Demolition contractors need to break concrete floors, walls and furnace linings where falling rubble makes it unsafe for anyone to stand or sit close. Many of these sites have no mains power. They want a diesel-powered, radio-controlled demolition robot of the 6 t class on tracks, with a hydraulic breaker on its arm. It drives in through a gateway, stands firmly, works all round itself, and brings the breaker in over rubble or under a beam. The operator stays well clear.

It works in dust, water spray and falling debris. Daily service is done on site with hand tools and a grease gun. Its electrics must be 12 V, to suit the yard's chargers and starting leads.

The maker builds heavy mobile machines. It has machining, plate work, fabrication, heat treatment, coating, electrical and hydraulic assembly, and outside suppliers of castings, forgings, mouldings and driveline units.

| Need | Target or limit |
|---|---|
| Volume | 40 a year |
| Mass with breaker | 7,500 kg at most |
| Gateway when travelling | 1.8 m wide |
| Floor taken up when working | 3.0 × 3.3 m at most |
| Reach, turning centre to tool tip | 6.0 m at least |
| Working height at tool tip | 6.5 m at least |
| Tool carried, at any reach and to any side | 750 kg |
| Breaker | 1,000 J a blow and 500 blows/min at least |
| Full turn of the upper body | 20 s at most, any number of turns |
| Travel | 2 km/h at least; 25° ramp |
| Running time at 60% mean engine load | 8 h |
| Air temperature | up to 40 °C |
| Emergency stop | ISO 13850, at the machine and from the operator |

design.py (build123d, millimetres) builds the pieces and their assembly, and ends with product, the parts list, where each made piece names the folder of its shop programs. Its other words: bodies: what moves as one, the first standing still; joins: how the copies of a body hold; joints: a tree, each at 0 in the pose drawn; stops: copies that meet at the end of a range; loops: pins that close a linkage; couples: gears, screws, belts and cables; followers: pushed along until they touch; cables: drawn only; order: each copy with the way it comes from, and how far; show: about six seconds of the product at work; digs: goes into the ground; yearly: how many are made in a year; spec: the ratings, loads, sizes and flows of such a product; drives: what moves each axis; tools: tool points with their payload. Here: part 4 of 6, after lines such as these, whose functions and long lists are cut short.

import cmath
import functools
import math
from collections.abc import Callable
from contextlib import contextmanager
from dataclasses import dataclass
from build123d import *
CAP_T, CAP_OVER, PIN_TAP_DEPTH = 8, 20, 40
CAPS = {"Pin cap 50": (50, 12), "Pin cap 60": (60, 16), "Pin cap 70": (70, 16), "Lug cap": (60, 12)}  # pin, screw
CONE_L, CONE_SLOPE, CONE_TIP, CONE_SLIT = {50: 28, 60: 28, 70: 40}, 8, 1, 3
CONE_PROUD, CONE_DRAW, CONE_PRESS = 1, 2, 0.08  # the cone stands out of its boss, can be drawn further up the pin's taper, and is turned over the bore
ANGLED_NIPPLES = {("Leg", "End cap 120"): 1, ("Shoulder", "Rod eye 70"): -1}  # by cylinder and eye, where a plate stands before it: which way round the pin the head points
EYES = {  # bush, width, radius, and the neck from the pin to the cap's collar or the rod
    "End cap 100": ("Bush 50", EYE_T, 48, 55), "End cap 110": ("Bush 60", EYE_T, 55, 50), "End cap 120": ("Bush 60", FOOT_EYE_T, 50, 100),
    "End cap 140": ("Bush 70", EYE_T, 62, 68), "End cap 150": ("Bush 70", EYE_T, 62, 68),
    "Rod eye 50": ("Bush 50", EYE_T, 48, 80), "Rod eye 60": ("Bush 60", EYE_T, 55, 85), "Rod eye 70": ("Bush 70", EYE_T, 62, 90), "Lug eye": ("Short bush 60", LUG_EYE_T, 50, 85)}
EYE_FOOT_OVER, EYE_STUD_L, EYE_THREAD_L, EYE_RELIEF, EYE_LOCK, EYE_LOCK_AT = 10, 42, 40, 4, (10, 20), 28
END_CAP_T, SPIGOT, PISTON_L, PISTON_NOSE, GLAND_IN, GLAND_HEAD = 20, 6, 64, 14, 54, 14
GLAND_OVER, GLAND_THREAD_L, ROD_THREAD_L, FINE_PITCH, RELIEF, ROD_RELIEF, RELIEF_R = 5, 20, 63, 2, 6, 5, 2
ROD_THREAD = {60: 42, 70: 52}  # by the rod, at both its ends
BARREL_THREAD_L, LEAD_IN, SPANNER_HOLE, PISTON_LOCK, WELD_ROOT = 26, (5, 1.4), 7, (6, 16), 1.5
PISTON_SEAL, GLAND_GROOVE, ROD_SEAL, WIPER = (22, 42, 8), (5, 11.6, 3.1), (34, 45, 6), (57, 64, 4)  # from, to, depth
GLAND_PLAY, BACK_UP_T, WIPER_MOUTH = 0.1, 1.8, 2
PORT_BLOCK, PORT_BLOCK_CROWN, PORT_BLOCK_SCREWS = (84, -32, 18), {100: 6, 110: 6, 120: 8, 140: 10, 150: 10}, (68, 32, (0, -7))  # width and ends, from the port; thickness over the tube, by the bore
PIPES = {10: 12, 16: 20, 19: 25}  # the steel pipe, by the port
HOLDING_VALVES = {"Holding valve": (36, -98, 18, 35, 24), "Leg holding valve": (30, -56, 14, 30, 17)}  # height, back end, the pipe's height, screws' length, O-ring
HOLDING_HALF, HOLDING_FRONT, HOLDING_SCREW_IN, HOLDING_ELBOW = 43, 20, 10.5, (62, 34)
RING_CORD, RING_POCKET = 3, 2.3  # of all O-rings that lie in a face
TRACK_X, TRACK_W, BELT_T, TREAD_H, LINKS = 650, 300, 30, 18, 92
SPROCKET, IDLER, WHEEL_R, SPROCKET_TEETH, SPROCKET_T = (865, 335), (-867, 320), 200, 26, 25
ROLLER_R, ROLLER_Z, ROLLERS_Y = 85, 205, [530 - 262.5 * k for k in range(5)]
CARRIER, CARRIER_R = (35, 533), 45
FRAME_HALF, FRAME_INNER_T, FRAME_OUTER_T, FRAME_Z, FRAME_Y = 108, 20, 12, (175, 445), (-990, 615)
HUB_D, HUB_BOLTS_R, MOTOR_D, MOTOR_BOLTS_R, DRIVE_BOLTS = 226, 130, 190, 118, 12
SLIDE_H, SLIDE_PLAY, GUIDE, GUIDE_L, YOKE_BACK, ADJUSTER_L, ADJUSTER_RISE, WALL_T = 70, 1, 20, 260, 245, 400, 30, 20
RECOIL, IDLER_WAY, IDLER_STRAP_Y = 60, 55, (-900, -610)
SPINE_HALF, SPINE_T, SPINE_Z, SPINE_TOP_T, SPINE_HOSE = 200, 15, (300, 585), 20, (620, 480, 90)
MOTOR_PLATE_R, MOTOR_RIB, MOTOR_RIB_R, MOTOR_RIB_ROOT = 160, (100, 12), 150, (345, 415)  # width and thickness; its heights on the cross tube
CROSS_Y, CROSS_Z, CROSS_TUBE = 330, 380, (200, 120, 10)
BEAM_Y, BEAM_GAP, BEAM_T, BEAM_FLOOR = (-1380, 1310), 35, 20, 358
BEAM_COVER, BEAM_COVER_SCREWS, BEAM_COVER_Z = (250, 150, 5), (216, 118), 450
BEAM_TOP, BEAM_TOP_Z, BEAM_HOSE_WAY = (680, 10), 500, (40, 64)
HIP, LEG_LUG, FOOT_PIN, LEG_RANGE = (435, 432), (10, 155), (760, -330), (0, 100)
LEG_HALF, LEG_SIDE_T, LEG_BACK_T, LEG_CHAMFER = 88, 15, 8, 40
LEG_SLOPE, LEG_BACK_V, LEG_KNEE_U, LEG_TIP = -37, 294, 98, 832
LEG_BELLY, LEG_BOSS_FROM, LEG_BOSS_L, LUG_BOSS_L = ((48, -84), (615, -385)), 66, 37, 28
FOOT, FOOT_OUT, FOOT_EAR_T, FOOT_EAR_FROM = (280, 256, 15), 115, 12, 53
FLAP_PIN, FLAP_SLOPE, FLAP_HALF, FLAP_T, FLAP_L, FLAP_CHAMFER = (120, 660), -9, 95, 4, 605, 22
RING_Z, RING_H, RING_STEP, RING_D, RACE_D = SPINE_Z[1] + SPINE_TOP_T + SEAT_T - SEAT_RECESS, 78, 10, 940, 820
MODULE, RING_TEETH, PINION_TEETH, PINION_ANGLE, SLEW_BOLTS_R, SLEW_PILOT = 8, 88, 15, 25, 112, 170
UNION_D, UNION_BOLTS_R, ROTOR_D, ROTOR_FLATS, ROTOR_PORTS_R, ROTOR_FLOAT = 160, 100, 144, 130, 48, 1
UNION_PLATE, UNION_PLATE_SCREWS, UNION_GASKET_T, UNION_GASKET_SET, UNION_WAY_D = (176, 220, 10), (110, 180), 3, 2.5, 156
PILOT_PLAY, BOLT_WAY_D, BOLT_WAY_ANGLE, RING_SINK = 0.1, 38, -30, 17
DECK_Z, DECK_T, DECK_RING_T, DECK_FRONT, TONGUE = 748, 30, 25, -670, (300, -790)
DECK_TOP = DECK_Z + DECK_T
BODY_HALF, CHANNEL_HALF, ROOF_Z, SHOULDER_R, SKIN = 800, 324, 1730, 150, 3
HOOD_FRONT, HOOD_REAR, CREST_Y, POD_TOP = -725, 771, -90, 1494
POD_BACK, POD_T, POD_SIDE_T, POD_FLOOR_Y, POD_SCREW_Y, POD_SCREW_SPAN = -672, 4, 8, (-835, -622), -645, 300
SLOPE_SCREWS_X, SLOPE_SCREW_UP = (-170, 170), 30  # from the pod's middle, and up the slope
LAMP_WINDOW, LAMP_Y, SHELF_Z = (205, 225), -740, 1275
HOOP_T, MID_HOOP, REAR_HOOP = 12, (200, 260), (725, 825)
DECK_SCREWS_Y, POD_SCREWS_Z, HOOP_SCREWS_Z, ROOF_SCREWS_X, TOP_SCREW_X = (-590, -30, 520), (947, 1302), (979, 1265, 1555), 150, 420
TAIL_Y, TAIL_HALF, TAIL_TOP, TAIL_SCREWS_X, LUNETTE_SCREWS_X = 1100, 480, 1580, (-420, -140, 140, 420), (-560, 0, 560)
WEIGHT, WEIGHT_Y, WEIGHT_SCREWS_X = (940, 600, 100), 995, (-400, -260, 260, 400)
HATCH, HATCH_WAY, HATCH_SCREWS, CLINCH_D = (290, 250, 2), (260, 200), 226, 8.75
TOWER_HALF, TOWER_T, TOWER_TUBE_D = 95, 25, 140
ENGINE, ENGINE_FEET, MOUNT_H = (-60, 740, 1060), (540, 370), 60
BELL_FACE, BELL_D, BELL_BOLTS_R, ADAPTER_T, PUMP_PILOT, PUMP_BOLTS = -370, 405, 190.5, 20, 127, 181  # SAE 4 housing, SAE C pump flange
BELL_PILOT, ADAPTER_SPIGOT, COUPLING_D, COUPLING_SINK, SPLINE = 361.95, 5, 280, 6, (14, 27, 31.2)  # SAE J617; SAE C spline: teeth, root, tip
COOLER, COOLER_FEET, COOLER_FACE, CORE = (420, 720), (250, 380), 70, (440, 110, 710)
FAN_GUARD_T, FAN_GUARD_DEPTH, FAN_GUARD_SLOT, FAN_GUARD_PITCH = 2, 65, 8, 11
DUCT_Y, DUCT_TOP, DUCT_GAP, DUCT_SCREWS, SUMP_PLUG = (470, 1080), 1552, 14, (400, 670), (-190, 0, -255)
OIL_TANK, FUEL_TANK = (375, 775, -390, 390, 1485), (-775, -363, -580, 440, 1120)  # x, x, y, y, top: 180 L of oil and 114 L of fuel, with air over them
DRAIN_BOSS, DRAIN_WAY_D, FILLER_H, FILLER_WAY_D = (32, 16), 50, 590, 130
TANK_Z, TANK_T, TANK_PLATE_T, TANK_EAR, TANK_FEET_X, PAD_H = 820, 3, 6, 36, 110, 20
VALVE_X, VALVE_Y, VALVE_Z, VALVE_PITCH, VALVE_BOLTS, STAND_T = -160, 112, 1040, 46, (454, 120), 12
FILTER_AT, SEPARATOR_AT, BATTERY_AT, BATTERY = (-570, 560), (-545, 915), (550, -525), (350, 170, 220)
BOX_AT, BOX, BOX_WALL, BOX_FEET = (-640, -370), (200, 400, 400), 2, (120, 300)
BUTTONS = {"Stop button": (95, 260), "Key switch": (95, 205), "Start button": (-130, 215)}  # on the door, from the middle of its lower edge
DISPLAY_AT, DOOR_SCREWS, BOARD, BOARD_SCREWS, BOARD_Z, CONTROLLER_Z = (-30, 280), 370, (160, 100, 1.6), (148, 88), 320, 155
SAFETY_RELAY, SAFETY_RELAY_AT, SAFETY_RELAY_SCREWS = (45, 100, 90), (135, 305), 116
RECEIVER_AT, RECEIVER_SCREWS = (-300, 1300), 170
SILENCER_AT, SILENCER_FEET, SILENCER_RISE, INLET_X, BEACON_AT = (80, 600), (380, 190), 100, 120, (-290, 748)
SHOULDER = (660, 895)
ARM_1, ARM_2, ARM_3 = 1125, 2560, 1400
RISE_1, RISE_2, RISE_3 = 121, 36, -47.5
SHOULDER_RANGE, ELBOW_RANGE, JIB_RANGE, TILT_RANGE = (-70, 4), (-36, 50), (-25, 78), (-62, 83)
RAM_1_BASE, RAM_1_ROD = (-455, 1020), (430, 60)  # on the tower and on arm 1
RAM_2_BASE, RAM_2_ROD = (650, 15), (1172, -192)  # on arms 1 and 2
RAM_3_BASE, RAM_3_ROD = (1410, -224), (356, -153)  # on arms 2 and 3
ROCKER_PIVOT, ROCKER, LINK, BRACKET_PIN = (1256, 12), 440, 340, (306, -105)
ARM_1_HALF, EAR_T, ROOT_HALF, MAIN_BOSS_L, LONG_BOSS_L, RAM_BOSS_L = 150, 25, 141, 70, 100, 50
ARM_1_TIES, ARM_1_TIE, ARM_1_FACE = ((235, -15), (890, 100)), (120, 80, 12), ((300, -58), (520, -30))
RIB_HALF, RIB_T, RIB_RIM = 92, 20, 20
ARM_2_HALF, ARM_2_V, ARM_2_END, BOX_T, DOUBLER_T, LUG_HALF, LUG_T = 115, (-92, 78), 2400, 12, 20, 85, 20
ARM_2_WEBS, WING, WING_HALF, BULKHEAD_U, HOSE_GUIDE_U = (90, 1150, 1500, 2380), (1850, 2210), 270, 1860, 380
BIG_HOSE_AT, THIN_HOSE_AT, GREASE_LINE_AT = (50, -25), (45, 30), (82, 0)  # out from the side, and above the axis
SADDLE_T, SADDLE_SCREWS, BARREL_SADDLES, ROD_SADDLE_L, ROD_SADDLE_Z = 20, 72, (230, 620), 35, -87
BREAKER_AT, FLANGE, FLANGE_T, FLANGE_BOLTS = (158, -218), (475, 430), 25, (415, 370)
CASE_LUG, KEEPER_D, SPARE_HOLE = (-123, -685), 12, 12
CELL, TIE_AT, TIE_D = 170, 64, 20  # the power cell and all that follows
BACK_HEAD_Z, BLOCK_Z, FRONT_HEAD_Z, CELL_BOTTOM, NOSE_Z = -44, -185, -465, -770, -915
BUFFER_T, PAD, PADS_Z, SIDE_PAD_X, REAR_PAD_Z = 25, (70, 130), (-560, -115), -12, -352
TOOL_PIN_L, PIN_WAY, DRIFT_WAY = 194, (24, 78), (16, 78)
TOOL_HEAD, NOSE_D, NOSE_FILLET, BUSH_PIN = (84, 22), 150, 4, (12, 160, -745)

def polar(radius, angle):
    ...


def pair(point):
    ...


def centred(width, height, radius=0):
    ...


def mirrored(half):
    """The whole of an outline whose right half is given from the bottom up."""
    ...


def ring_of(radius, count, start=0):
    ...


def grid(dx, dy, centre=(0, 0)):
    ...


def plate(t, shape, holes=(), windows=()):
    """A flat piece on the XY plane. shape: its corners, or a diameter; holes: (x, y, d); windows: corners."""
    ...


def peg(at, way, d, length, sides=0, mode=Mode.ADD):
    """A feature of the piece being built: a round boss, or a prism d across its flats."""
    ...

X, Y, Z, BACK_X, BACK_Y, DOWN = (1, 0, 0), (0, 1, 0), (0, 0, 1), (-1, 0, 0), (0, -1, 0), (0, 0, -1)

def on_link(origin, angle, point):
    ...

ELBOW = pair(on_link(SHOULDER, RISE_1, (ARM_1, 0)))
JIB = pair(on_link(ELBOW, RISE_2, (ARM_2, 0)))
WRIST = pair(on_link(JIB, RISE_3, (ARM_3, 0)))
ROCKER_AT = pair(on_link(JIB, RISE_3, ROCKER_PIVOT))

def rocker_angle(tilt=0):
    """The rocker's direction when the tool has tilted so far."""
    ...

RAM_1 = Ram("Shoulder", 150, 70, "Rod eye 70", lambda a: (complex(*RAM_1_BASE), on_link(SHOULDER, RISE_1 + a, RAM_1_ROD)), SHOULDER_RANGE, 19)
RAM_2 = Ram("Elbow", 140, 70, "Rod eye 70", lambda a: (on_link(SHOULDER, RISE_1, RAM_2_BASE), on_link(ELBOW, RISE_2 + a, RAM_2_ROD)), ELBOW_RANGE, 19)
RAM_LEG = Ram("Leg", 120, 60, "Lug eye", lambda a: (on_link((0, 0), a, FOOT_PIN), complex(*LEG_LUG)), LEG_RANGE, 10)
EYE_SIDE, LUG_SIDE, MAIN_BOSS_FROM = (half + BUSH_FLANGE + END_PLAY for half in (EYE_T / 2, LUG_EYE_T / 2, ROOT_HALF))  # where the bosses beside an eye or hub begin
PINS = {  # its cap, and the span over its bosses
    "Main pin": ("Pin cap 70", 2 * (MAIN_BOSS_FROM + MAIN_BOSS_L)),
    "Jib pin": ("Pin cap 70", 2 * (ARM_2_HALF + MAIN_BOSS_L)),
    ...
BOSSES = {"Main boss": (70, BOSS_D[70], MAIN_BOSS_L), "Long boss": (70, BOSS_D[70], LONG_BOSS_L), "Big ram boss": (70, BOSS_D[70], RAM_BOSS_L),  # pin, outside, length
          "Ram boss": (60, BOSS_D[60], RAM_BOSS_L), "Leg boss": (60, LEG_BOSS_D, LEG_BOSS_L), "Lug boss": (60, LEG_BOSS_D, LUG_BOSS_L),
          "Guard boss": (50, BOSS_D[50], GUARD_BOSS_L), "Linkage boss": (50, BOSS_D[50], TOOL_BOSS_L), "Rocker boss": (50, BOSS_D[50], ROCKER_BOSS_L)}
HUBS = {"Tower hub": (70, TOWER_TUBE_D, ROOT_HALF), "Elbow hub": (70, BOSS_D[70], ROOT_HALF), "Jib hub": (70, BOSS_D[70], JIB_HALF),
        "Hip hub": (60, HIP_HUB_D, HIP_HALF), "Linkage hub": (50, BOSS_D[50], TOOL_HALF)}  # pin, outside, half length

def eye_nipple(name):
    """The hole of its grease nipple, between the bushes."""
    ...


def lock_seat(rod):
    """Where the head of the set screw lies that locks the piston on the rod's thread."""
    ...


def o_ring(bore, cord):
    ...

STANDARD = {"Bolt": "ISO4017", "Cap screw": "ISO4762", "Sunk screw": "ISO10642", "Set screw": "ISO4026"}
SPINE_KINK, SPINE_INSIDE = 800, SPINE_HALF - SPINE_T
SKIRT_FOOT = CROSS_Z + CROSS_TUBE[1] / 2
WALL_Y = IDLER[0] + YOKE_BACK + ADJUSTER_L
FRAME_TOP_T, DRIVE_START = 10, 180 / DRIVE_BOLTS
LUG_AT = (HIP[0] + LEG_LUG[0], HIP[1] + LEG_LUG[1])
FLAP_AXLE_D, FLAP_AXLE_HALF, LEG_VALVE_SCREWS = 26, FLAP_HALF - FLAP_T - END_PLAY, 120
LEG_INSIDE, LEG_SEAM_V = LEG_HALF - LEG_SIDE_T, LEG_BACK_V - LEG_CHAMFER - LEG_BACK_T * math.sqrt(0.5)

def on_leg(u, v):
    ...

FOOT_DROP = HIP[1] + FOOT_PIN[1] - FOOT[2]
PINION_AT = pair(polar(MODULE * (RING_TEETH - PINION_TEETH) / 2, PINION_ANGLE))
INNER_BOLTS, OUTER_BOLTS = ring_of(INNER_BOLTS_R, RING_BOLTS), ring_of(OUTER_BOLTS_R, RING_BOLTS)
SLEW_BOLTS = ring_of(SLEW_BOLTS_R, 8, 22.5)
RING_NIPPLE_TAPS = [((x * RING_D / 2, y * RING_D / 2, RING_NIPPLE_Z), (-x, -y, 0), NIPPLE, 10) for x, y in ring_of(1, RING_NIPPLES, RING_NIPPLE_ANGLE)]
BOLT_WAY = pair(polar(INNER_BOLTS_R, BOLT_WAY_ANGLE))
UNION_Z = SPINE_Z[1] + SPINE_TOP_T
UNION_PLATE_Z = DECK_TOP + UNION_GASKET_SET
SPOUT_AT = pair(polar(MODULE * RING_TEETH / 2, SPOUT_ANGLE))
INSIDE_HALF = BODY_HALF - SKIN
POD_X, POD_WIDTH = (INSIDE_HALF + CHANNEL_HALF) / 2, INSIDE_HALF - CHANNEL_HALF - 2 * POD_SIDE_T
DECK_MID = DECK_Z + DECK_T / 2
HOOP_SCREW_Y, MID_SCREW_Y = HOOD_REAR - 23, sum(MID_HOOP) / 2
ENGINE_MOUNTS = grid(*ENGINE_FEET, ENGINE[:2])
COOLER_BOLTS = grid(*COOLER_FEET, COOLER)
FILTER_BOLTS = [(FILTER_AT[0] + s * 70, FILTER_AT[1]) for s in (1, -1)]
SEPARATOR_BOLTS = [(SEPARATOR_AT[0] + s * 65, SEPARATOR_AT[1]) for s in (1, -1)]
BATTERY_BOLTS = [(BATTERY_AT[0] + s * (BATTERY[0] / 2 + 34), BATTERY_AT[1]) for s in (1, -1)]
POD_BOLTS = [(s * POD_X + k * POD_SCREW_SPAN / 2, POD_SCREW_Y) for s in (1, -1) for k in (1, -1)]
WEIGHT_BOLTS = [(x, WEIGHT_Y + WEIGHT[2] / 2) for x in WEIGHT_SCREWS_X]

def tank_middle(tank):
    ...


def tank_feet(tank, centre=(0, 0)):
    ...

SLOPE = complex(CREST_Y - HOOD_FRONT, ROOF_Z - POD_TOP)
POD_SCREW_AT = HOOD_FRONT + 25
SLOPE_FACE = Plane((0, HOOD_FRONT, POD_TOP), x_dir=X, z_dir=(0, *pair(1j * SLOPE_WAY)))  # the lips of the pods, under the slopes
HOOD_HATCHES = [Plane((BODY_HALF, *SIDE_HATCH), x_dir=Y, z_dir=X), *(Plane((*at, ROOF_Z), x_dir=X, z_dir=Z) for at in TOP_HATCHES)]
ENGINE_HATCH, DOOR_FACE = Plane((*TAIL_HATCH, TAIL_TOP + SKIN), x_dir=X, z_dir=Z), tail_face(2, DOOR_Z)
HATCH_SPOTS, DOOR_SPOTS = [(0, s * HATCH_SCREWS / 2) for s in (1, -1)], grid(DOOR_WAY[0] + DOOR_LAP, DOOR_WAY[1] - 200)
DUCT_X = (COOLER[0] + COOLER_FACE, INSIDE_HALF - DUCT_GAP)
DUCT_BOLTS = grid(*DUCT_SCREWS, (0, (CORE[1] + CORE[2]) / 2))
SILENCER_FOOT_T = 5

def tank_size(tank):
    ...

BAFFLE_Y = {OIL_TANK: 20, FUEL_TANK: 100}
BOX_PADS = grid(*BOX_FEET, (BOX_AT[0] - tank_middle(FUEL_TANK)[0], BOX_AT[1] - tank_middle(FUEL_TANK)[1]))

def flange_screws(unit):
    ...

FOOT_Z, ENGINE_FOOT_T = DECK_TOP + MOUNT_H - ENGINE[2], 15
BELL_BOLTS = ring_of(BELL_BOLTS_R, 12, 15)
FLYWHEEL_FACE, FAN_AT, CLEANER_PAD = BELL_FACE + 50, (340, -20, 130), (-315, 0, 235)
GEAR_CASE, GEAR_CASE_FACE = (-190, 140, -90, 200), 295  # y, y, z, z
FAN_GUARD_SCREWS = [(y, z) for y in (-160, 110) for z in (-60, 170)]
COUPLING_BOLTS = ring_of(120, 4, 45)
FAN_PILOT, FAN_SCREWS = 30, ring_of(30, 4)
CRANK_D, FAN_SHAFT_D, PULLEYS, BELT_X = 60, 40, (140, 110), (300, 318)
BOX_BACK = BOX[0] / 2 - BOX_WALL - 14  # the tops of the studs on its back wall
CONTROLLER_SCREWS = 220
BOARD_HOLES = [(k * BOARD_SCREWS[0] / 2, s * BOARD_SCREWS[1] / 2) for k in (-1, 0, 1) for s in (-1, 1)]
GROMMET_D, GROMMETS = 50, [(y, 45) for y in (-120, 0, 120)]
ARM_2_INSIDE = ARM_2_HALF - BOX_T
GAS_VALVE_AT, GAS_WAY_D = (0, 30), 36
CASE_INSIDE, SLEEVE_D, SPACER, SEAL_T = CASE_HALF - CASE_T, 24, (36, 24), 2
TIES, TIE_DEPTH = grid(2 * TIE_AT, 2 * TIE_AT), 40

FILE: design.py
PIN_PLUG_T = -CASE_LUG[0] - KEEPER_D / 2 - TOOL_PIN_L / 2  # between a tool pin and the keeper pin, which lies across both behind the case


def make_pin_plug(way):
    """It cushions the pin's end and keeps the dust out, and is squeezed into its slot."""
    return plate(PIN_PLUG_T, centred(way[0] + 1, way[1] + 2, way[0] / 2 - 0.5))


TIE_LENGTH = BACK_HEAD_Z + 24 - FRONT_HEAD_Z + TIE_DEPTH


def make_tie_bolt():
    with BuildPart() as part:
        peg((0, 0, 0), Z, TIE_D, TIE_LENGTH)
    return part.part


def make_top_buffer():
    """Of 80 Shore A, like the bottom buffer; the flange's bolts squeeze both by 12 per cent. Leaning on the tool with 30 kN lifts the cell 2 mm, and it takes 120 kN to use up its room."""
    return plate(BUFFER_T, mirrored([(40, -85), (40, -40), (85, -40), (85, 40), (40, 40), (40, 85)]), [(*GAS_VALVE_AT, GAS_WAY_D)])


def make_bottom_buffer():
    """It is stretched over the front head's nose."""
    return plate(BUFFER_T, centred(190, 180, 24), [(0, 0, NOSE_D - 4)])


WEAR_PAD_T, THRUST_PAD_T = CASE_INSIDE - CELL / 2, 15


def make_pad(t):
    return plate(t, centred(*PAD, 8))

# ================================================================ the build sheet: where each copy goes, how it is joined, and in what order
SMALL_PARTS = ("Nut", "Pin cap", "Lug cap", "Grease nipple", "Angled nipple", "Pipe union", "Banjo", "Big union", "Thin union", "Hose end", "Panel nut", "Gallery plug", "Seal drain plug", "Expander",
               "Thumb screw", "Clinch nut", "Blanking plug")


def travel_of(piece):
    """How far a copy comes along its way in: screws and pins their own length, small parts a finger's."""
    kind, _, size = piece.rpartition(" M")
    if kind in STANDARD:
        return int(size.partition("x")[2]) + 5
    return PINS[piece][1] + 5 if piece in PINS else 45 if piece.startswith("Pin cone") else 35 if piece.startswith(SMALL_PARTS) else 600


class BuildSheet:
    def __init__(self):
        self.places, self.bodies, self.joins, self.order = {}, {"chassis": []}, [], []
        self.joints, self.loops, self.stops, self.couples, self.followers, self.drives, self.pipes = [], [], [], [], [], [], []
        self.body, self.frame, self.steps, self.groups = "chassis", Location(), self.order, 0

    def point(self, *at):
        return [round(v, 4) for v in (self.frame * Pos(*at)).position]

    def direction(self, way, place=Location()):
        whole = self.frame * place
        return [round(v, 7) for v in ((whole * Pos(way)).position - whole.position).normalized()]

    @contextmanager
    def on(self, body=None, frame=None, within=None):
        """What follows belongs to that body, and is placed in that frame, or in one within the present frame."""
        before = self.body, self.frame
        self.body, self.frame = body or self.body, frame or self.frame * (within or Location())
        yield
        self.body, self.frame = before

    @contextmanager
    def aside(self, name, way=Z, path=None, **more):
        """What follows is built on the bench, and then brought in from that side."""
        self.groups += 1
        before, self.steps, name = self.steps, [], f"{name} {self.groups}"
        step = {"put": [f"@{name}"], **self.way_in(way, path), **more}
        yield
        before += [{"group": name, "steps": self.steps}, step]
        self.steps = before

    def way_in(self, way, path=None, place=Location(), piece=""):
        if path:
            return {"path": [[v * Vector(move).length for v in self.direction(move)] for move in path]}
        return {"in_place": way} if isinstance(way, str) else {"from": self.direction(way, place), "travel": travel_of(piece)}

    def copy(self, piece, place, body=None):
        self.places.setdefault(piece, []).append(self.frame * place)
        name = f"{piece}-{len(self.places[piece])}"
        self.bodies.setdefault(body or self.body, []).append(name)
        return name

    def put(self, piece, place=Location(), way=None, path=None, **joins):
        """One copy; it comes from way, or else along its own Z."""
        name = self.copy(piece, place)
        self.steps.append({"put": [name], **self.way_in(way or Z, path, Location() if way else place, piece)})
        self.joins += [[name, other, kind] for kind, others in joins.items() for other in ([others] if isinstance(others, str) else others)]
        return name

    def nearest(self, pieces, place):
        """The copy of one of these pieces that lies next to a place."""
        spot = (self.frame * place).position
        return min(((other.position - spot).length, f"{piece}-{k + 1}") for piece in pieces for k, other in enumerate(self.places.get(piece, ())))[1]

    def put_all(self, piece, places, singly=False):
        """Copies that come in along their own Z, side by side or one by one."""
        names = [self.copy(piece, place) for place in places]
        self.steps += [{"put": batch, **self.way_in(Z, place=places[0], piece=piece)} for batch in ([[name] for name in names] if singly else [names])]

    def unit(self, fixed, moving, place, joint, way, path=None, at=(0, 0, 0), **more):
        """A bought unit whose moving part turns about its Z on a joint of its own."""
        names = [self.copy(fixed, place), self.copy(moving, place, joint)]
        self.steps.append({"put": names, **self.way_in(way, path)})
        with self.on(within=place):
            self.hinge(joint, self.body, at, **more)
        return names

    def hinge(self, name, on, at=(0, 0), moves=None, **more):
        self.joints.append({"name": name, "type": "hinge", "on": on, "moves": moves or name, "at": self.point(*at), "axis": self.direction(Z), **more})

    def slide(self, name, on, span, ends, **more):
        """Along Z, between two stops."""
        self.joints.append({"name": name, "type": "slide", "on": on, "moves": name, "at": self.point(0, 0, 0), "axis": self.direction(Z), "range": list(span), **more})
        self.stops += [{"joint": name, "at": value, "between": list(copies)} for value, copies in zip(span, ends)]

    def drive(self, joint, by, rated, speed, brake=True):
        """rated: at 20 MPa; the relief valve opens at 25. A cylinder's brake is its holding valve."""
        self.drives.append({"joint": joint, "by": list(by), "rated": round(rated), "peak": round(1.25 * rated), "speed": speed, "brake": brake})


B = BuildSheet()
SIDES = (1, -1)
ARM_PLANE = Plane((0, 0, 0), x_dir=BACK_Y, z_dir=BACK_X).location  # (forward, up), with Z toward the right side
YZ, XZ = Plane.YZ.location, Plane.XZ.location
PRESSURE = 20


def facing(at, way, x_dir=None):
    return Plane(at, z_dir=way, **({"x_dir": x_dir} if x_dir else {})).location


def link_frame(origin, angle):
    return ARM_PLANE * Pos(*origin) * Rot(0, 0, angle)


def layer(s, inside, t):
    """A plate of a symmetric pair."""
    return Pos(0, 0, inside if s > 0 else -inside - t)


def outward(s, at, z):
    """A round piece of a symmetric pair, its Z pointing away from the middle."""
    return Pos(*at, s * z) * Rot(0 if s > 0 else 180, 0, 0)


def across(a, b):
    """A plate that spans a link from side to side, between two points, its thickness to their left."""
    way = complex(*b) - complex(*a)
    return facing((*a, 0), (*pair(1j * way), 0), (*pair(way), 0))


def along(origin, angle):
    """A channel that runs along a link: Z at that angle, and Y to its left."""
    return facing((*origin, 0), (*pair(polar(1, angle)), 0), DOWN)


def screws(kind, d, length, spots, z=0, frame=Location(), singly=False):
    B.put_all(f"{kind} M{d}x{length}", [frame * Pos(x, y, z) for x, y in spots], singly)


def weld_bosses(name, at, start, plates, way=1):
    for s, holders in zip(SIDES, plates):
        B.put(name, outward(s, at, start), (0, 0, s * way), weld=holders)


def weld_hub(name, at, angle, plates):
    hub = B.put(name, Pos(*at) * Rot(0, 0, angle), weld=plates)
    return hub, name, at, angle


BUSH_TRAVEL = 200


def finish_hub(hub, name, at, angle):
    """After welding and paint: two bushes and a grease nipple."""
    d, outside, half = HUBS[name]
    for s in SIDES:
        B.put(f"Bush {d}", outward(s, at, half), path=[(0, 0, s * BUSH_TRAVEL)], press=hub)
    B.put("Grease nipple", Pos(*at) * Rot(0, 0, angle) * facing((outside / 2, 0, 0), X))


def pin_up(name, at):
    cap, span = PINS[name]
    d, screw = CAPS[cap]
    B.put(name, Pos(*at))
    for s in SIDES:
        B.put(f"Pin cone {d}", outward(s, at, span / 2), press=B.nearest(BOSSES, outward(s, at, span / 2 - CONE_L[d])))
        B.put(cap, outward(s, at, span / 2 + CONE_PROUD))
        B.put("Sunk screw M12x30" if screw == 12 else "Bolt M16x35", outward(s, at, span / 2 + CONE_PROUD + CAP_T))


# ---------------------------------------------------------------- cylinders
def ram_frame(ram):
    """Z from the base pin to the rod pin, Y toward the ports."""
    return facing((*pair(ram.base), 0), (*pair(ram.tip - ram.base), 0), (0, 0, -ram.side))


def eye_place(name, z, way):
    return facing((-EYES[name][1] / 2, 0, z), X, (0, way, 0))


def finish_eye(ram, eye, name, z, way):
    bush, t, radius, _ = EYES[name]
    for s in SIDES:
        B.put(bush, facing((s * t / 2, 0, z), (s, 0, 0)), press=eye)
    if hand := ANGLED_NIPPLES.get((ram.name, name)):
        at, inward, *_ = eye_nipple(name)
        B.put("Angled nipple", eye_place(name, z, way) * facing(at, -Vector(inward), hand * Vector(inward).cross(Vector(Z))))
    else:
        B.put("Grease nipple", facing((0, 0, z + way * radius), (0, 0, way)))


def fit_holding_valve(ram, foot):
    """It is flanged on the barrel's port. Its one steel pipe runs between valve and banjo; the valve is laid on with its O-ring and pipe union, and the banjo follows once it is screwed down."""
    (h, back, pipe, screw, ring), size, (seat, at) = HOLDING_VALVES[ram.valve], PIPES[ram.port], ram.banjo_at
    with B.on(within=Pos(0, ram.valve_seat, foot + ram.port_height)):
        with B.aside("holding valve", Y):
            B.put(ram.valve)
            B.put(o_ring(ring, RING_CORD), facing((0, RING_POCKET / 2, 0), BACK_Y))
            union = B.put(f"Pipe union {size}", facing((0, pipe, back), DOWN, X))
        screws("Cap screw", 8, screw, [(x, -z) for x, z in grid(*PORT_BLOCK_SCREWS)], screw - HOLDING_SCREW_IN, facing((0, 0, 0), Y, X))
    B.pipes.append((size, [union], [B.put(f"Banjo {size}", facing((0, seat, at), Y, Z))]))


def build_ram(ram, name, base_body, rod_body, way, speed, guarded=False, path=None, **more):
    """Builds a cylinder on the bench, and lays it between the two links of the joint that it turns, at speed degrees a second."""
    barrel_body, slider, (base_eye, rod_eye) = f"{name} barrel", f"{name} rod", ram.eyes
    foot, shoulder = ram.necks[0] + END_CAP_T, ram.length - ram.necks[1] - ram.rod_length
    gland_z = foot + ram.tube_length - GLAND_IN
    B.hinge(barrel_body, base_body, pair(ram.base))
    B.loops.append({"between": [slider, rod_body], "at": B.point(*pair(ram.tip)), "axis": B.direction(Z)})
    with B.aside(f"{name} cylinder", way, path, **more), B.on(barrel_body, within=ram_frame(ram)):
        barrel = B.put(f"{ram.name} barrel", Pos(0, 0, foot))
        cap = B.put(base_eye, eye_place(base_eye, 0, -1), DOWN, weld=barrel)
        B.put(f"Port block {ram.bore}", Pos(0, 0, foot + ram.port_height), Y, weld=barrel)
        for z in BARREL_SADDLES if guarded else ():
            B.put("Barrel saddle", Pos(0, 0, z - SADDLE_T / 2) * Rot(0, 0, 180), BACK_Y, weld=barrel)
        fit_holding_valve(ram, foot)
        finish_eye(ram, cap, base_eye, 0, -1)
        with B.aside(f"{name} rod", Z), B.on(slider):
            B.put(f"{ram.name} rod", Pos(0, 0, shoulder))
            with B.aside(f"{name} gland", DOWN), B.on(barrel_body, within=Pos(0, 0, gland_z)):
                gland = B.put(f"Gland {ram.bore}")
                B.put(f"Rod seal {ram.rod}", way=Z)
                B.put(f"Wiper {ram.rod}", way=Z)
                B.put(f"Back up ring {ram.bore}", Pos(0, 0, GLAND_GROOVE[1] - BACK_UP_T), DOWN)
                B.put(o_ring(ram.bore - 7, 4), Pos(0, 0, (sum(GLAND_GROOVE[:2]) - BACK_UP_T) / 2), DOWN)
            B.put(o_ring(ROD_THREAD[ram.rod] - 4, 3), Pos(0, 0, shoulder - ROD_RELIEF / 2), DOWN)
            piston = B.put(f"Piston {ram.bore}", Pos(0, 0, shoulder - PISTON_L), DOWN)
            B.put("Set screw M{}x{}".format(*PISTON_LOCK), Pos(0, 0, shoulder - PISTON_L) * facing(lock_seat(ram.rod), X))
            B.put(f"Piston seal {ram.bore}", Pos(0, 0, shoulder - PISTON_L), DOWN)
            with B.aside(f"{name} eye", Z):
                eye = B.put(rod_eye, eye_place(rod_eye, ram.length, 1))
                if guarded:
                    B.put("Rod saddle", Pos(0, 0, ram.length + ROD_SADDLE_Z - SADDLE_T / 2) * Rot(0, 0, 180), BACK_Y, weld=eye)
                finish_eye(ram, eye, rod_eye, ram.length, 1)
            B.put("Set screw M{}x{}".format(*EYE_LOCK), facing((0, ROD_THREAD[ram.rod] / 2 + EYE_LOCK[1], ram.length - ram.necks[1] + EYE_LOCK_AT), Y))
        back = ram.closed - ram.length
        B.slide(slider, barrel_body, (back, back + ram.stroke), ((piston, cap), (piston, gland)))
    B.stops += [{"joint": name, "at": angle, "between": [piston, end]} for angle, end in zip(ram.angles, (cap, gland))]
    B.drive(slider, (barrel, piston), PRESSURE * math.pi / 4 * (ram.bore**2 - ram.rod**2 * (ram is RAM_1)), round(speed * ram.stroke / abs(ram.angles[1] - ram.angles[0])))  # the first one lifts by pulling


# ---------------------------------------------------------------- undercarriage
TRACKS = {1: "left", -1: "right"}
LEGS = {(BEAM_Y[0], 1): "front left", (BEAM_Y[0], -1): "front right", (BEAM_Y[1], 1): "rear left", (BEAM_Y[1], -1): "rear right"}


def beam_frame(y, s=1):
    return facing((0, y, 0), (0, -s, 0), (s, 0, 0))


def weld_chassis():
    floor = B.put("Chassis floor", YZ)
    sides = [B.put("Chassis side", YZ * layer(s, SPINE_INSIDE, SPINE_T), (s, 0, 0), weld=floor) for s in SIDES]
    tubes = [B.put("Cross tube", YZ * Pos(s * CROSS_Y, CROSS_Z), X, weld=sides) for s in SIDES]
    skirts = [B.put("Ring skirt", Pos(0, 0, SKIRT_FOOT) * Rot(0, 0, turn), weld=tubes) for turn in (0, 180)]
    top = B.put("Chassis top", Pos(0, 0, SPINE_Z[1]), weld=sides + skirts)
    B.put("Ring seat", Pos(0, 0, UNION_Z), weld=top)
    for s in SIDES:
        with B.aside("track frame", (s, 0, 0)), B.on(within=Pos(s * TRACK_X, 0, 0)):
            lid = B.put("Track frame top", Pos(0, 0, FRAME_Z[1] - FRAME_TOP_T))
            wall = B.put("Spring wall", Pos(0, WALL_Y + WALL_T, 0) * XZ, DOWN, weld=lid)
            strap = B.put("Idler strap", Pos(0, 0, FRAME_Z[0]), DOWN)
            for piece, k, t in (("Track frame inner", -s, FRAME_INNER_T), ("Track frame outer", s, FRAME_OUTER_T)):
                with B.aside("frame side", (k, 0, 0)):
                    side = B.put(piece, YZ * layer(k, FRAME_HALF, t))
                    for up in SIDES:
                        B.put("Idler guide", facing((k * (FRAME_HALF - GUIDE / 2), IDLER[0] - 100, IDLER[1] + up * ((SLIDE_H + GUIDE) / 2 + SLIDE_PLAY)), Y, X), (-k, 0, 0), weld=side)
                B.joins += [[side, other, "weld"] for other in (lid, wall, strap, *(tubes if k != s else ()))]
        B.put("Motor rib", YZ * layer(s, TRACK_X - FRAME_HALF - FRAME_INNER_T - MOTOR_RIB[0], MOTOR_RIB[0]), Y, weld=[tubes[0], B.nearest(["Track frame inner"], Pos(s * TRACK_X, 0, 0))])
    hubs = []
    for y in BEAM_Y:
        out = 1 if y < 0 else -1
        with B.aside("leg beam", (0, -out, 0)), B.on(frame=beam_frame(y, out)):
            bottom = B.put("Beam floor", across((0, BEAM_FLOOR), (1, BEAM_FLOOR)))
            webs = [B.put("Beam web", facing((0, 0, 0), X, DOWN) * layer(s, SPINE_INSIDE, SPINE_T), Y, weld=bottom) for s in SIDES]
            plates = [B.put(piece, layer(s, BEAM_GAP, BEAM_T), (0, 0, s), weld=[bottom, *webs]) for s, piece in zip(SIDES, ("Beam face", "Beam back"))]
            B.put("Beam top", across((0, BEAM_TOP_Z), (1, BEAM_TOP_Z)), weld=[*plates, *webs])
            for s in SIDES:
                hubs.append((B.frame, weld_hub("Hip hub", (s * HIP[0], HIP[1]), -90, plates)))
                weld_bosses("Lug boss", (s * LUG_AT[0], LUG_AT[1]), LUG_SIDE, plates)
                B.put("Flap axle", Pos(s * FLAP_PIN[0], FLAP_PIN[1]), weld=plates)
        B.joins += [[plates[1], other, "weld"] for other in (*sides, top, floor)]
    for frame, hub in hubs:
        with B.on(frame=frame):
            finish_hub(*hub)
    for y in BEAM_Y:
        with B.on(frame=beam_frame(y, 1 if y < 0 else -1) * Pos(0, BEAM_COVER_Z)):
            B.put("Leg valve", Pos(0, 0, -BEAM_GAP))
            screws("Cap screw", 8, 60, [(s * LEG_VALVE_SCREWS / 2, 0) for s in SIDES], 45 - BEAM_GAP)
            B.put("Beam cover", Pos(0, 0, BEAM_GAP + BEAM_T))
            screws("Bolt", 8, 20, grid(*BEAM_COVER_SCREWS), BEAM_GAP + BEAM_T + BEAM_COVER[2])


def fit_running_gear(s):
    side = TRACKS[s]
    wheel = lambda y, z: facing((s * TRACK_X, y, z), (s, 0, 0), Y)
    adjuster, yoke = facing((s * TRACK_X, IDLER[0] + YOKE_BACK, IDLER[1] + ADJUSTER_RISE), Y, Z), f"{side} yoke"
    with B.aside("idler", BACK_Y), B.on(yoke):
        _, idler = B.unit("Idler yoke", "Idler", facing((s * TRACK_X, *IDLER), X, Y), f"{side} idler", Z)
        tensioner = [B.copy("Track adjuster", adjuster, "chassis"), B.copy("Adjuster rod", adjuster)]
        B.steps.append({"put": tensioner, **B.way_in(Y)})
        screws("Cap screw", 12, 35, [(0, 78), (0, -78)], 15, adjuster)
    screws("Bolt", 16, 45, [(0, 35), (0, -35)], ADJUSTER_L + WALL_T, adjuster)
    for k, y in enumerate(ROLLERS_Y):
        B.unit("Roller axle", "Roller", wheel(y, ROLLER_Z), f"{side} roller {k + 1}", DOWN)
        B.put("Bolt M16x40", wheel(y, ROLLER_Z) * outward(1, (0, 0), FRAME_HALF + FRAME_OUTER_T))
        B.put("Bolt M16x45", wheel(y, ROLLER_Z) * outward(-1, (0, 0), FRAME_HALF + FRAME_INNER_T))
    B.unit("Carrier axle", "Carrier roller", wheel(*CARRIER), f"{side} carrier", Z)
    B.put("Bolt M16x45", wheel(*CARRIER) * outward(-1, (0, 0), FRAME_HALF + FRAME_INNER_T))
    drive = B.unit("Travel motor", "Travel hub", wheel(*SPROCKET), f"{side} track", (s, 0, 0))
    with B.on(within=wheel(*SPROCKET) * outward(-1, (0, 0), FRAME_HALF + FRAME_INNER_T)):
        for spot in ring_of(MOTOR_BOLTS_R, DRIVE_BOLTS, DRIVE_START):  # with a long socket, between the motor and its rib
            B.put("Bolt M16x45", Pos(*spot), path=[(0, 0, 2.5 * MOTOR_RIB[0])])
    with B.on(f"{side} track", within=wheel(*SPROCKET)):
        sprocket = B.put("Sprocket", Pos(0, 0, -SPROCKET_T / 2))
        screws("Bolt", 16, 45, ring_of(HUB_BOLTS_R, DRIVE_BOLTS), SPROCKET_T / 2)
    track = B.put("Rubber track", Pos(s * TRACK_X, 0, 0) * YZ, "wound")
    B.couples.append({"follows": f"{side} idler", "drive": f"{side} track", "between": [idler, sprocket], "belt": track})
    with B.on(within=adjuster):
        B.slide(yoke, "chassis", (0, RECOIL), ((idler, track), tensioner), holds_by=tensioner)
    B.drive(f"{side} track", drive, 6000, 170)  # the slow range, 2.3 km/h; under a light load the motor shifts itself to 4 km/h


def fit_leg(y, s):
    name = LEGS[y, s]
    leg, foot, flap = f"{name} leg", f"{name} foot", f"{name} flap"
    down = (*pair(RAM_LEG.base - RAM_LEG.tip), 0)
    with B.on(frame=beam_frame(y, s) * Pos(*HIP)):
        B.hinge(leg, "chassis", range=list(LEG_RANGE))
        build_ram(RAM_LEG, leg, leg, "chassis", down, 20)
        pin_up("Lug pin", LEG_LUG)
        with B.on(leg):
            with B.aside(leg, down):
                floor = B.put("Leg floor", across(*LEG_BELLY))
                sides = [B.put("Leg side", layer(k, LEG_INSIDE, LEG_SIDE_T), (0, 0, k), weld=floor) for k in SIDES]
                back = B.put("Leg back", along((0, 0), LEG_SLOPE), (*on_leg(0, 1), 0), weld=sides)
                B.put("Leg tip", facing((LEG_TIP, 0, 0), X, DOWN), weld=[*sides, back])
                for at in ((0, 0), FOOT_PIN):
                    weld_bosses("Leg boss", at, LEG_BOSS_FROM, sides)
            pin_up("Leg pin", (0, 0))
            with B.aside(foot, BACK_Y), B.on(foot, within=Pos(*FOOT_PIN)):
                B.hinge(foot, leg, slack=True, after={f"{leg} rod": RAM_LEG.travel(20)})
                sole = B.put("Foot plate", across((0, -FOOT_DROP - FOOT[2]), (1, -FOOT_DROP - FOOT[2])))
                for k in SIDES:
                    B.put("Foot ear", layer(k, FOOT_EAR_FROM, FOOT_EAR_T), Y, weld=sole)
            pin_up("Leg pin", FOOT_PIN)
    with B.on(frame=beam_frame(y, s)):
        B.hinge(flap, "chassis", FLAP_PIN, range=[0, 85])
        with B.on(flap):
            cover = B.put("Flap", along(FLAP_PIN, FLAP_SLOPE), Y)
        for k in SIDES:
            B.put("Flap screw", outward(k, FLAP_PIN, FLAP_AXLE_HALF))
        B.followers.append({"joint": flap, "between": [cover, back], "toward": -1})


# ---------------------------------------------------------------- slew and upper frame
def fit_slew():
    union = [B.copy("Union housing", Pos(0, 0, UNION_Z)), B.copy("Union rotor", Pos(0, 0, UNION_Z), "body")]
    B.steps.append({"put": union, **B.way_in(Z)})
    screws("Bolt", 12, 35, ring_of(UNION_BOLTS_R, 4, 45), UNION_Z + 15)
    rings = [B.copy("Slew inner ring", Pos(0, 0, RING_Z)), B.copy("Slew outer ring", Pos(0, 0, RING_Z), "body")]
    B.steps.append({"put": rings, **B.way_in(Z)})
    screws("Cap screw", 16, 90, INNER_BOLTS, RING_Z + RING_H - RING_SINK)
    B.hinge("slew", "chassis", (0, 0, RING_Z), "body")
    with B.on("body"):
        for at, way, *_ in RING_NIPPLE_TAPS:
            B.put("Grease nipple", Pos(0, 0, RING_Z) * facing(at, -Vector(way)))
        with B.aside("upper frame"):
            deck = B.put("Deck", Pos(0, 0, DECK_Z))
            B.put("Deck ring", Pos(0, 0, DECK_Z - DECK_RING_T), DOWN, weld=deck)
            with B.on(frame=ARM_PLANE):
                with B.aside("tower", Y):
                    web = B.put("Tower web", across((-300, DECK_TOP), (-300, DECK_TOP + 1)))
                    cheeks = [B.put("Tower cheek", layer(s, TOWER_HALF, TOWER_T), (0, 0, s), weld=web) for s in SIDES]
                    hub = weld_hub("Tower hub", SHOULDER, 0, cheeks)
                    weld_bosses("Big ram boss", RAM_1_BASE, EYE_SIDE, cheeks)
                B.joins += [[cheek, deck, "weld"] for cheek in cheeks]
            B.put("Valve stand", Pos(VALVE_X, VALVE_Y, 0) * YZ, Z, weld=deck)
            B.put("Battery frame", Pos(*BATTERY_AT, DECK_TOP), weld=deck)
            for piece in ("Mid hoop", "Rear hoop"):
                B.put(piece, XZ, Z, weld=deck)
            with B.on(frame=ARM_PLANE):
                finish_hub(*hub)
        screws("Bolt", 16, 90, OUTER_BOLTS, DECK_TOP, singly=True)
        B.put("Blanking plug", Pos(*BOLT_WAY, DECK_TOP), press=deck)
        B.put("Grease spout", Pos(*SPOUT_AT, DECK_TOP))
        B.put("Union gasket", Pos(0, 0, DECK_TOP))
        B.put("Union plate", Pos(0, 0, UNION_PLATE_Z))
        screws("Bolt", 10, 40, grid(*UNION_PLATE_SCREWS), UNION_PLATE_Z + UNION_PLATE[2])
        drive = B.unit("Slew motor", "Slew pinion", Pos(*PINION_AT, DECK_TOP), "slew pinion", Z)
        screws("Bolt", 12, 45, SLEW_BOLTS, DECK_TOP + 22, Pos(*PINION_AT), singly=True)
    B.couples.append({"follows": "slew pinion", "drive": "slew", "ratio": -RING_TEETH / PINION_TEETH, "between": [drive[1], rings[0]]})
    B.drive("slew", drive, 13500, 22.5)


VALVE_FRAME = facing((VALVE_X, VALVE_Y, VALVE_Z), BACK_X, BACK_Y)
PUMP_FRAME = facing((ENGINE[0] + BELL_FACE - ADAPTER_T, *ENGINE[1:]), BACK_X, BACK_Y)
BOX_FRAME = Pos(*BOX_AT, FUEL_TANK[4] + PAD_H)
RECEIVER_FRAME = facing((OIL_TANK[0] - PAD_H, *RECEIVER_AT), BACK_X, BACK_Y)

def fit_power_unit():
    B.put("Main valve", VALVE_FRAME, path=[(-20, 0, 0), (-400, 0, 0)])
    screws("Cap screw", 10, 80, grid(*VALVE_BOLTS), 70, VALVE_FRAME)
    B.put_all("Engine mount", [Pos(x, y, DECK_TOP) for x, y in ENGINE_MOUNTS])
    with B.aside("engine", path=[(0, 0, 5), (0, 900, 0)]):
        engine = [B.copy(piece, Pos(*ENGINE), body) for piece, body in (("Engine", "body"), ("Crankshaft", "crankshaft"), ("Fan pulley", "fan"))]
        B.steps.append({"put": engine, **B.way_in(Z)})
        belt = B.put("Fan belt", Pos(*ENGINE) * Pos(BELT_X[0], 0, 0) * YZ, "wound")
        B.put("Fan guard", Pos(*ENGINE) * Pos(GEAR_CASE_FACE, *FAN_AT[1:]) * YZ)
        screws("Bolt", 8, 16, FAN_GUARD_SCREWS, GEAR_CASE_FACE + FAN_GUARD_T, Pos(*ENGINE) * YZ)
        with B.on("crankshaft", within=Pos(*ENGINE) * facing((FLYWHEEL_FACE, 0, 0), BACK_X, BACK_Y)):
            B.hinge("crankshaft", "body")
            B.put("Coupling")
            screws("Cap screw", 10, 30, COUPLING_BOLTS, 12)
        B.put("Pump adapter", PUMP_FRAME * Pos(0, 0, -ADAPTER_T - ADAPTER_SPIGOT))
        screws("Bolt", 10, 40, BELL_BOLTS, 0, PUMP_FRAME)
        B.steps.append({"put": [B.copy("Pump", PUMP_FRAME), B.copy("Pump shaft", PUMP_FRAME, "crankshaft")], **B.way_in(BACK_X)})
        screws("Cap screw", 16, 40, ring_of(PUMP_BOLTS / 2, 2), 20, PUMP_FRAME)
        with B.on("fan", within=Pos(*ENGINE) * facing(FAN_AT, X)):
            B.hinge("fan", "body")
            B.put("Fan")
            screws("Cap screw", 8, 22, FAN_SCREWS, 10)
        cleaner = Pos(*ENGINE) * Pos(*CLEANER_PAD)
        B.put("Air cleaner", cleaner)
        screws("Bolt", 10, 25, [(0, 70), (0, -70)], 8, cleaner)
    B.couples.append({"follows": "fan", "drive": "crankshaft", "between": engine[:0:-1], "belt": belt})
    B.drive("crankshaft", engine[:2], 233, 15000, brake=False)  # 61 kW at 2500 rpm
    screws("Bolt", 12, 30, ENGINE_MOUNTS, DECK_TOP + MOUNT_H + ENGINE_FOOT_T)
    with B.aside("cooler", path=[(110, 0, 0), (0, 900, 0)]):
        cooler = B.put("Cooler", Pos(*COOLER, DECK_TOP))
        B.put("Fan bellows", Pos(*ENGINE) * Pos(GEAR_CASE_FACE, *FAN_AT[1:]) * YZ, BACK_X, glue=[cooler, "Fan guard-1"])
    screws("Bolt", 12, 30, COOLER_BOLTS, DECK_TOP + 8)
    with B.aside("duct", path=[(0, 0, 20), (0, 900, 0)]):
        wall = B.put("Duct wall")
        B.put("Duct roof", Pos(0, 0, DUCT_TOP), weld=wall)
    screws("Bolt", 8, 16, DUCT_BOLTS, SKIN, Pos(DUCT_X[0], COOLER[1], DECK_TOP) * YZ)
    B.put("Counterweight", Pos(0, WEIGHT_Y + WEIGHT[2], DECK_TOP) * XZ, Y)
    screws("Bolt", 20, 70, [(x, -y) for x, y in WEIGHT_BOLTS], -DECK_Z, Rot(180, 0, 0))
    B.put("Pressure filter", Pos(*FILTER_AT, DECK_TOP), BACK_X)
    screws("Bolt", 10, 40, FILTER_BOLTS, DECK_TOP + 12)
    B.put("Fuel separator", Pos(*SEPARATOR_AT, DECK_TOP), BACK_X)
    screws("Cap screw", 8, 30, SEPARATOR_BOLTS, DECK_TOP + 12)


def fit_tank(tank, name, units):
    middle, (_, _, h) = tank_middle(tank), tank_size(tank)
    B.put_all("Tank foot", [Pos(x, y, DECK_TOP) for x, y in tank_feet(tank, middle)])
    with B.aside(f"{name} tank", BACK_Y), B.on(within=Pos(*middle, TANK_Z)):
        floor = B.put(f"{name} tank floor")
        first = B.put(f"{name} tank wall", Pos(0, 0, TANK_PLATE_T), weld=floor)
        B.put(f"{name} tank baffle", Pos(0, BAFFLE_Y[tank], TANK_PLATE_T) * XZ, Z, weld=[floor, first])
        second = B.put(f"{name} tank wall", Pos(0, 0, TANK_PLATE_T) * Rot(0, 0, 180), weld=[floor, first])
        top = h + 2 * TANK_PLATE_T
        lid = B.put(f"{name} tank lid", Pos(0, 0, top - TANK_PLATE_T), weld=[first, second])
        if tank == FUEL_TANK:
            for x, y in BOX_PADS:
                B.put("Tank pad", Pos(x, y, top), weld=lid)
        else:
            with B.on(frame=RECEIVER_FRAME):
                for s in SIDES:
                    B.put("Tank pad", Pos(0, s * RECEIVER_SCREWS / 2, -PAD_H), weld=second)
        B.put("Drain boss", Rot(180, 0, 0), weld=floor)
        B.put("Drain plug", outward(-1, (0, 0), DRAIN_BOSS[1]))
        for piece, unit in units.items():
            B.put(piece, Pos(*unit[:2], top))
            screws("Cap screw", 6, 14, flange_screws(unit), top + 8)
        if tank == OIL_TANK:
            with B.on(frame=RECEIVER_FRAME):
                B.put("Radio receiver")
                screws("Cap screw", 8, 16, [(0, s * RECEIVER_SCREWS / 2) for s in SIDES], 5)
    screws("Bolt", 12, 70, tank_feet(tank, middle), TANK_Z + TANK_PLATE_T)


def fit_electrics():
    with B.on(frame=BOX_FRAME):
        B.put("Control box")
        screws("Bolt", 8, 12, grid(*BOX_FEET), BOX_WALL)
        B.put_all("Cable grommet", [facing((BOX[0] / 2, y, z), X) for y, z in GROMMETS])
        back = facing((BOX_BACK, 0, 0), BACK_X, BACK_Y)
        B.put("Controller", back * Pos(0, CONTROLLER_Z))
        screws("Cap screw", 6, 14, [(s * CONTROLLER_SCREWS / 2, CONTROLLER_Z) for s in SIDES], 4, back)
        B.put("Stop board", back * Pos(0, BOARD_Z))
        screws("Cap screw", 4, 10, BOARD_HOLES, BOARD[2], back * Pos(0, BOARD_Z))
        B.put("Safety relay", back * Pos(*SAFETY_RELAY_AT))
        screws("Cap screw", 4, 10, [(0, s * SAFETY_RELAY_SCREWS / 2) for s in SIDES], 2, back * Pos(*SAFETY_RELAY_AT))
        door = facing((-BOX[0] / 2, 0, 0), BACK_X, BACK_Y)
        with B.aside("door", BACK_X), B.on(within=door):
            B.put("Box door")
            for piece, (y, z) in {**BUTTONS, "Display": DISPLAY_AT}.items():
                B.put(piece, Pos(y, z, BOX_WALL))
                B.put("Panel nut", Pos(y, z, 0) * Rot(180, 0, 0))
        screws("Cap screw", 6, 14, grid(DOOR_SCREWS, DOOR_SCREWS, (0, BOX[2] / 2)), BOX_WALL, door)
    B.put("Battery", Pos(*BATTERY_AT, DECK_TOP))
    B.put_all("Battery stud", [Pos(x, y, DECK_TOP + BATTERY[2] + 20) for x, y in BATTERY_BOLTS])
    B.put("Battery strap", Pos(*BATTERY_AT, DECK_TOP + BATTERY[2]))
    B.put_all("Nut M8", [Pos(x, y, DECK_TOP + BATTERY[2] + 6) for x, y in BATTERY_BOLTS])


def fit_hatch(face, sheet, cover="Hatch", spots=HATCH_SPOTS, screw="Thumb screw"):
    """Its screws go into clinch nuts in the sheet."""
    places = [face.location * Pos(x, y) for x, y in spots]
    for place in places:
        B.put("Clinch nut", place * Pos(0, 0, -SKIN) * Rot(180, 0, 0), press=sheet)
    B.put(cover, face.location)
    B.put_all(screw, [place * Pos(0, 0, HATCH[2]) for place in places])


def fit_covers():
    for s in SIDES:
        with B.aside("pod"), B.on(within=Pos(s * POD_X, 0, 0)):
            face = B.put("Pod face", YZ)
            for x in SLOPE_SCREWS_X:
                B.put("Clinch nut", SLOPE_FACE.location * Pos(x, SLOPE_SCREW_UP, -POD_T) * Rot(180, 0, 0), press=face)
            sides = [B.put("Pod side", YZ * layer(k, POD_WIDTH / 2, POD_SIDE_T), (k, 0, 0), weld=face) for k in SIDES]
            B.put("Pod floor", Pos(0, 0, DECK_TOP), Y, weld=sides)
            B.put("Lamp shelf", YZ, Y, weld=sides)
            B.put("Work light", Pos(0, LAMP_Y, SHELF_Z), path=[(0, 0, 10), (0, -400, 0)])
            B.put("Bolt M10x16", Pos(0, LAMP_Y, SHELF_Z - POD_T) * Rot(180, 0, 0))
    screws("Bolt", 12, 30, POD_BOLTS, DECK_TOP + POD_SIDE_T)
    with B.aside("tail", Y):
        wall = B.put("Tail wall")
        top = B.put("Tail roof", Pos(0, 0, TAIL_TOP), weld=wall)
        B.put("Lunette", Pos(0, REAR_HOOP[1] + SKIN, 0) * XZ, weld=top)
        fit_hatch(ENGINE_HATCH, top, screw="Bolt M6x16")  # over the exhaust, so it takes a spanner
        fit_hatch(DOOR_FACE, wall, "Service door", DOOR_SPOTS)
    rear = facing((0, 0, 0), Y, BACK_X)
    screws("Bolt", 8, 20, [(x, DECK_MID) for x in TAIL_SCREWS_X], TAIL_Y, rear)
    screws("Bolt", 6, 16, [(x, ROOF_Z - SKIN - HOOP_T / 2) for x in LUNETTE_SCREWS_X], REAR_HOOP[1] + SKIN, rear)
    for s, side in TRACKS.items():
        with B.aside("hood"):
            shell = B.put(f"Hood {side}", XZ)
            B.put(f"Slope {side}", facing((0, HOOD_FRONT, POD_TOP), (0, -SLOPE.real, -SLOPE.imag), X), Z, weld=shell)
            B.put("Vent panel", YZ * layer(s, INSIDE_HALF - 2, 2), (-s, 0, 0), weld=shell)
            if side == "left":
                B.put("Duct seal", Pos(DUCT_X[1], 0, 0) * YZ, BACK_X, glue=shell)
                for face in HOOD_HATCHES:
                    fit_hatch(face, shell)
        spots = [*((y, DECK_MID) for y in DECK_SCREWS_Y), *((POD_SCREW_AT, z) for z in POD_SCREWS_Z), *((HOOP_SCREW_Y, z) for z in HOOP_SCREWS_Z)]
        screws("Bolt", 8, 16, [(s * y, z) for y, z in spots], BODY_HALF, facing((0, 0, 0), (s, 0, 0), (0, s, 0)))
        screws("Bolt", 6, 16, [(s * POD_X + x, SLOPE_SCREW_UP) for x in SLOPE_SCREWS_X], SKIN, SLOPE_FACE.location)
    with B.aside("roof"), B.on(within=Pos(*SILENCER_AT, ROOF_Z)):
        B.put("Roof", Pos(-SILENCER_AT[0], -SILENCER_AT[1], -SKIN))
        B.put("Silencer")
        B.put("Heat shield", Pos(0, 0, SILENCER_FOOT_T) * YZ, Z)
        screws("Cap screw", 8, 22, grid(*SILENCER_FEET), SILENCER_FOOT_T + 2)
        B.put_all("Nut M8", [Pos(x, y, -SKIN) * Rot(180, 0, 0) for x, y in grid(*SILENCER_FEET)])
    B.put("Beacon", Pos(*BEACON_AT, ROOF_Z))
    screws("Bolt", 8, 16, [(s * x, y) for s in SIDES for x in (ROOF_SCREWS_X, TOP_SCREW_X) for y in (MID_SCREW_Y, HOOP_SCREW_Y)], ROOF_Z)


# ---------------------------------------------------------------- arm
FRAME_1, FRAME_2, FRAME_3 = link_frame(SHOULDER, RISE_1), link_frame(ELBOW, RISE_2), link_frame(JIB, RISE_3)
ROCKER_FRAME, BRACKET_FRAME = link_frame(ROCKER_AT, rocker_angle()), link_frame(WRIST, 0)
LINK_TOP, LINK_BOTTOM = on_link(ROCKER_AT, rocker_angle(), (ROCKER, 0)), on_link(WRIST, 0, BRACKET_PIN)
LINK_FRAME = link_frame(pair(LINK_TOP), math.degrees(cmath.phase(LINK_BOTTOM - LINK_TOP)))
BREAKER_FRAME = BRACKET_FRAME * facing((*BREAKER_AT, 0), Y, X)


def side_bracket(s, u):
    """A plate that stands out from the side of arm 2, drawn in (out, up)."""
    return facing((u, 0, s * ARM_2_HALF), (-s, 0, 0), (0, 0, s))


def fit_arm_one():
    with B.on("arm 1", FRAME_1):
        B.hinge("shoulder", "body", moves="arm 1", range=list(SHOULDER_RANGE))
        with B.aside("arm 1", X):
            near = B.put("Arm one side", layer(1, ARM_1_HALF, EAR_T))
            ties = [B.put("Arm one tie", Pos(*at), DOWN, weld=near) for at in ARM_1_TIES]
            ties.append(B.put("Arm one face", across(*ARM_1_FACE), DOWN, weld=near))
            ribs = [B.put("Arm one rib", layer(s, RIB_HALF, RIB_T), DOWN, weld=ties[:2]) for s in SIDES]
            sides = [near, B.put("Arm one side", layer(-1, ARM_1_HALF, EAR_T), DOWN, weld=ties)]
            for at in ((0, 0), (ARM_1, 0)):
                weld_bosses("Main boss", at, MAIN_BOSS_FROM, sides)
            for at in (RAM_1_ROD, RAM_2_BASE):
                weld_bosses("Long boss", at, EYE_SIDE, zip(sides, ribs))
        pin_up("Main pin", (0, 0))
    with B.on("body", ARM_PLANE):
        build_ram(RAM_1, "shoulder", "body", "arm 1", None, 20, path=[(-500, 0, 0)], turn={"at": B.point(*pair(RAM_1.tip)), "axis": B.direction(Z), "angle": -12})
        pin_up("Big ram pin", RAM_1_BASE)
    with B.on("arm 1", FRAME_1):
        pin_up("Long ram pin", RAM_1_ROD)


def fit_arm_two():
    low, high = ARM_2_V
    with B.on("arm 2", FRAME_2):
        B.hinge("elbow", "arm 1", moves="arm 2", range=list(ELBOW_RANGE))
        with B.aside("arm 2", Y):
            bottom = B.put("Arm two flange", across((20, low), (21, low)))
            webs = [B.put("Arm two web", across((u + 10, low + BOX_T), (u + 10, high)), Y, weld=bottom) for u in ARM_2_WEBS]
            sides = [B.put("Arm two side", layer(s, ARM_2_INSIDE, BOX_T), (0, 0, s), weld=[bottom, *webs]) for s in SIDES]
            top = B.put("Arm two flange", across((20, high - BOX_T), (21, high - BOX_T)), weld=sides)
            doublers = [B.put("Root doubler", layer(s, ARM_2_HALF, DOUBLER_T), (0, 0, s), weld=side) for s, side in zip(SIDES, sides)]
            hub = weld_hub("Elbow hub", (0, 0), 180, doublers)
            lugs = [B.put("Ram lug", layer(s, LUG_HALF, LUG_T), BACK_Y, weld=bottom) for s in SIDES]
            for piece, at in (("Big ram boss", RAM_2_ROD), ("Ram boss", RAM_3_BASE)):
                weld_bosses(piece, at, EYE_SIDE, lugs)
            forks = [B.put("Fork plate", layer(s, ARM_2_HALF, EAR_T), (0, 0, s), weld=side) for s, side in zip(SIDES, sides)]
            weld_bosses("Main boss", (ARM_2, 0), ARM_2_HALF, forks)
            wing = B.put("Wing", across((0, high), (1, high)), weld=top)
            for s, side in zip(SIDES, sides):
                B.put("Bulkhead", side_bracket(s, BULKHEAD_U + 6 * s), (0, 0, s), weld=[side, wing])
                B.put("Hose guide", side_bracket(s, HOSE_GUIDE_U + 5 * s), (0, 0, s), weld=side)
            finish_hub(*hub)
            for s in SIDES:
                for piece, (out, v) in (("Big union", BIG_HOSE_AT), ("Thin union", THIN_HOSE_AT)):
                    B.put(piece, facing((BULKHEAD_U + 6, v, s * (ARM_2_HALF + out)), X))
                B.put("Hose end", facing((BULKHEAD_U - 6, BIG_HOSE_AT[1], s * (ARM_2_HALF + BIG_HOSE_AT[0])), BACK_X))
        with B.on("arm 1"):
            pin_up("Main pin", (0, 0))
    with B.on("arm 1", ARM_PLANE):
        build_ram(RAM_2, "elbow", "arm 1", "arm 2", X, 23)
        pin_up("Long ram pin", pair(RAM_2.base))
    with B.on("arm 2", FRAME_2):
        pin_up("Big ram pin", RAM_2_ROD)
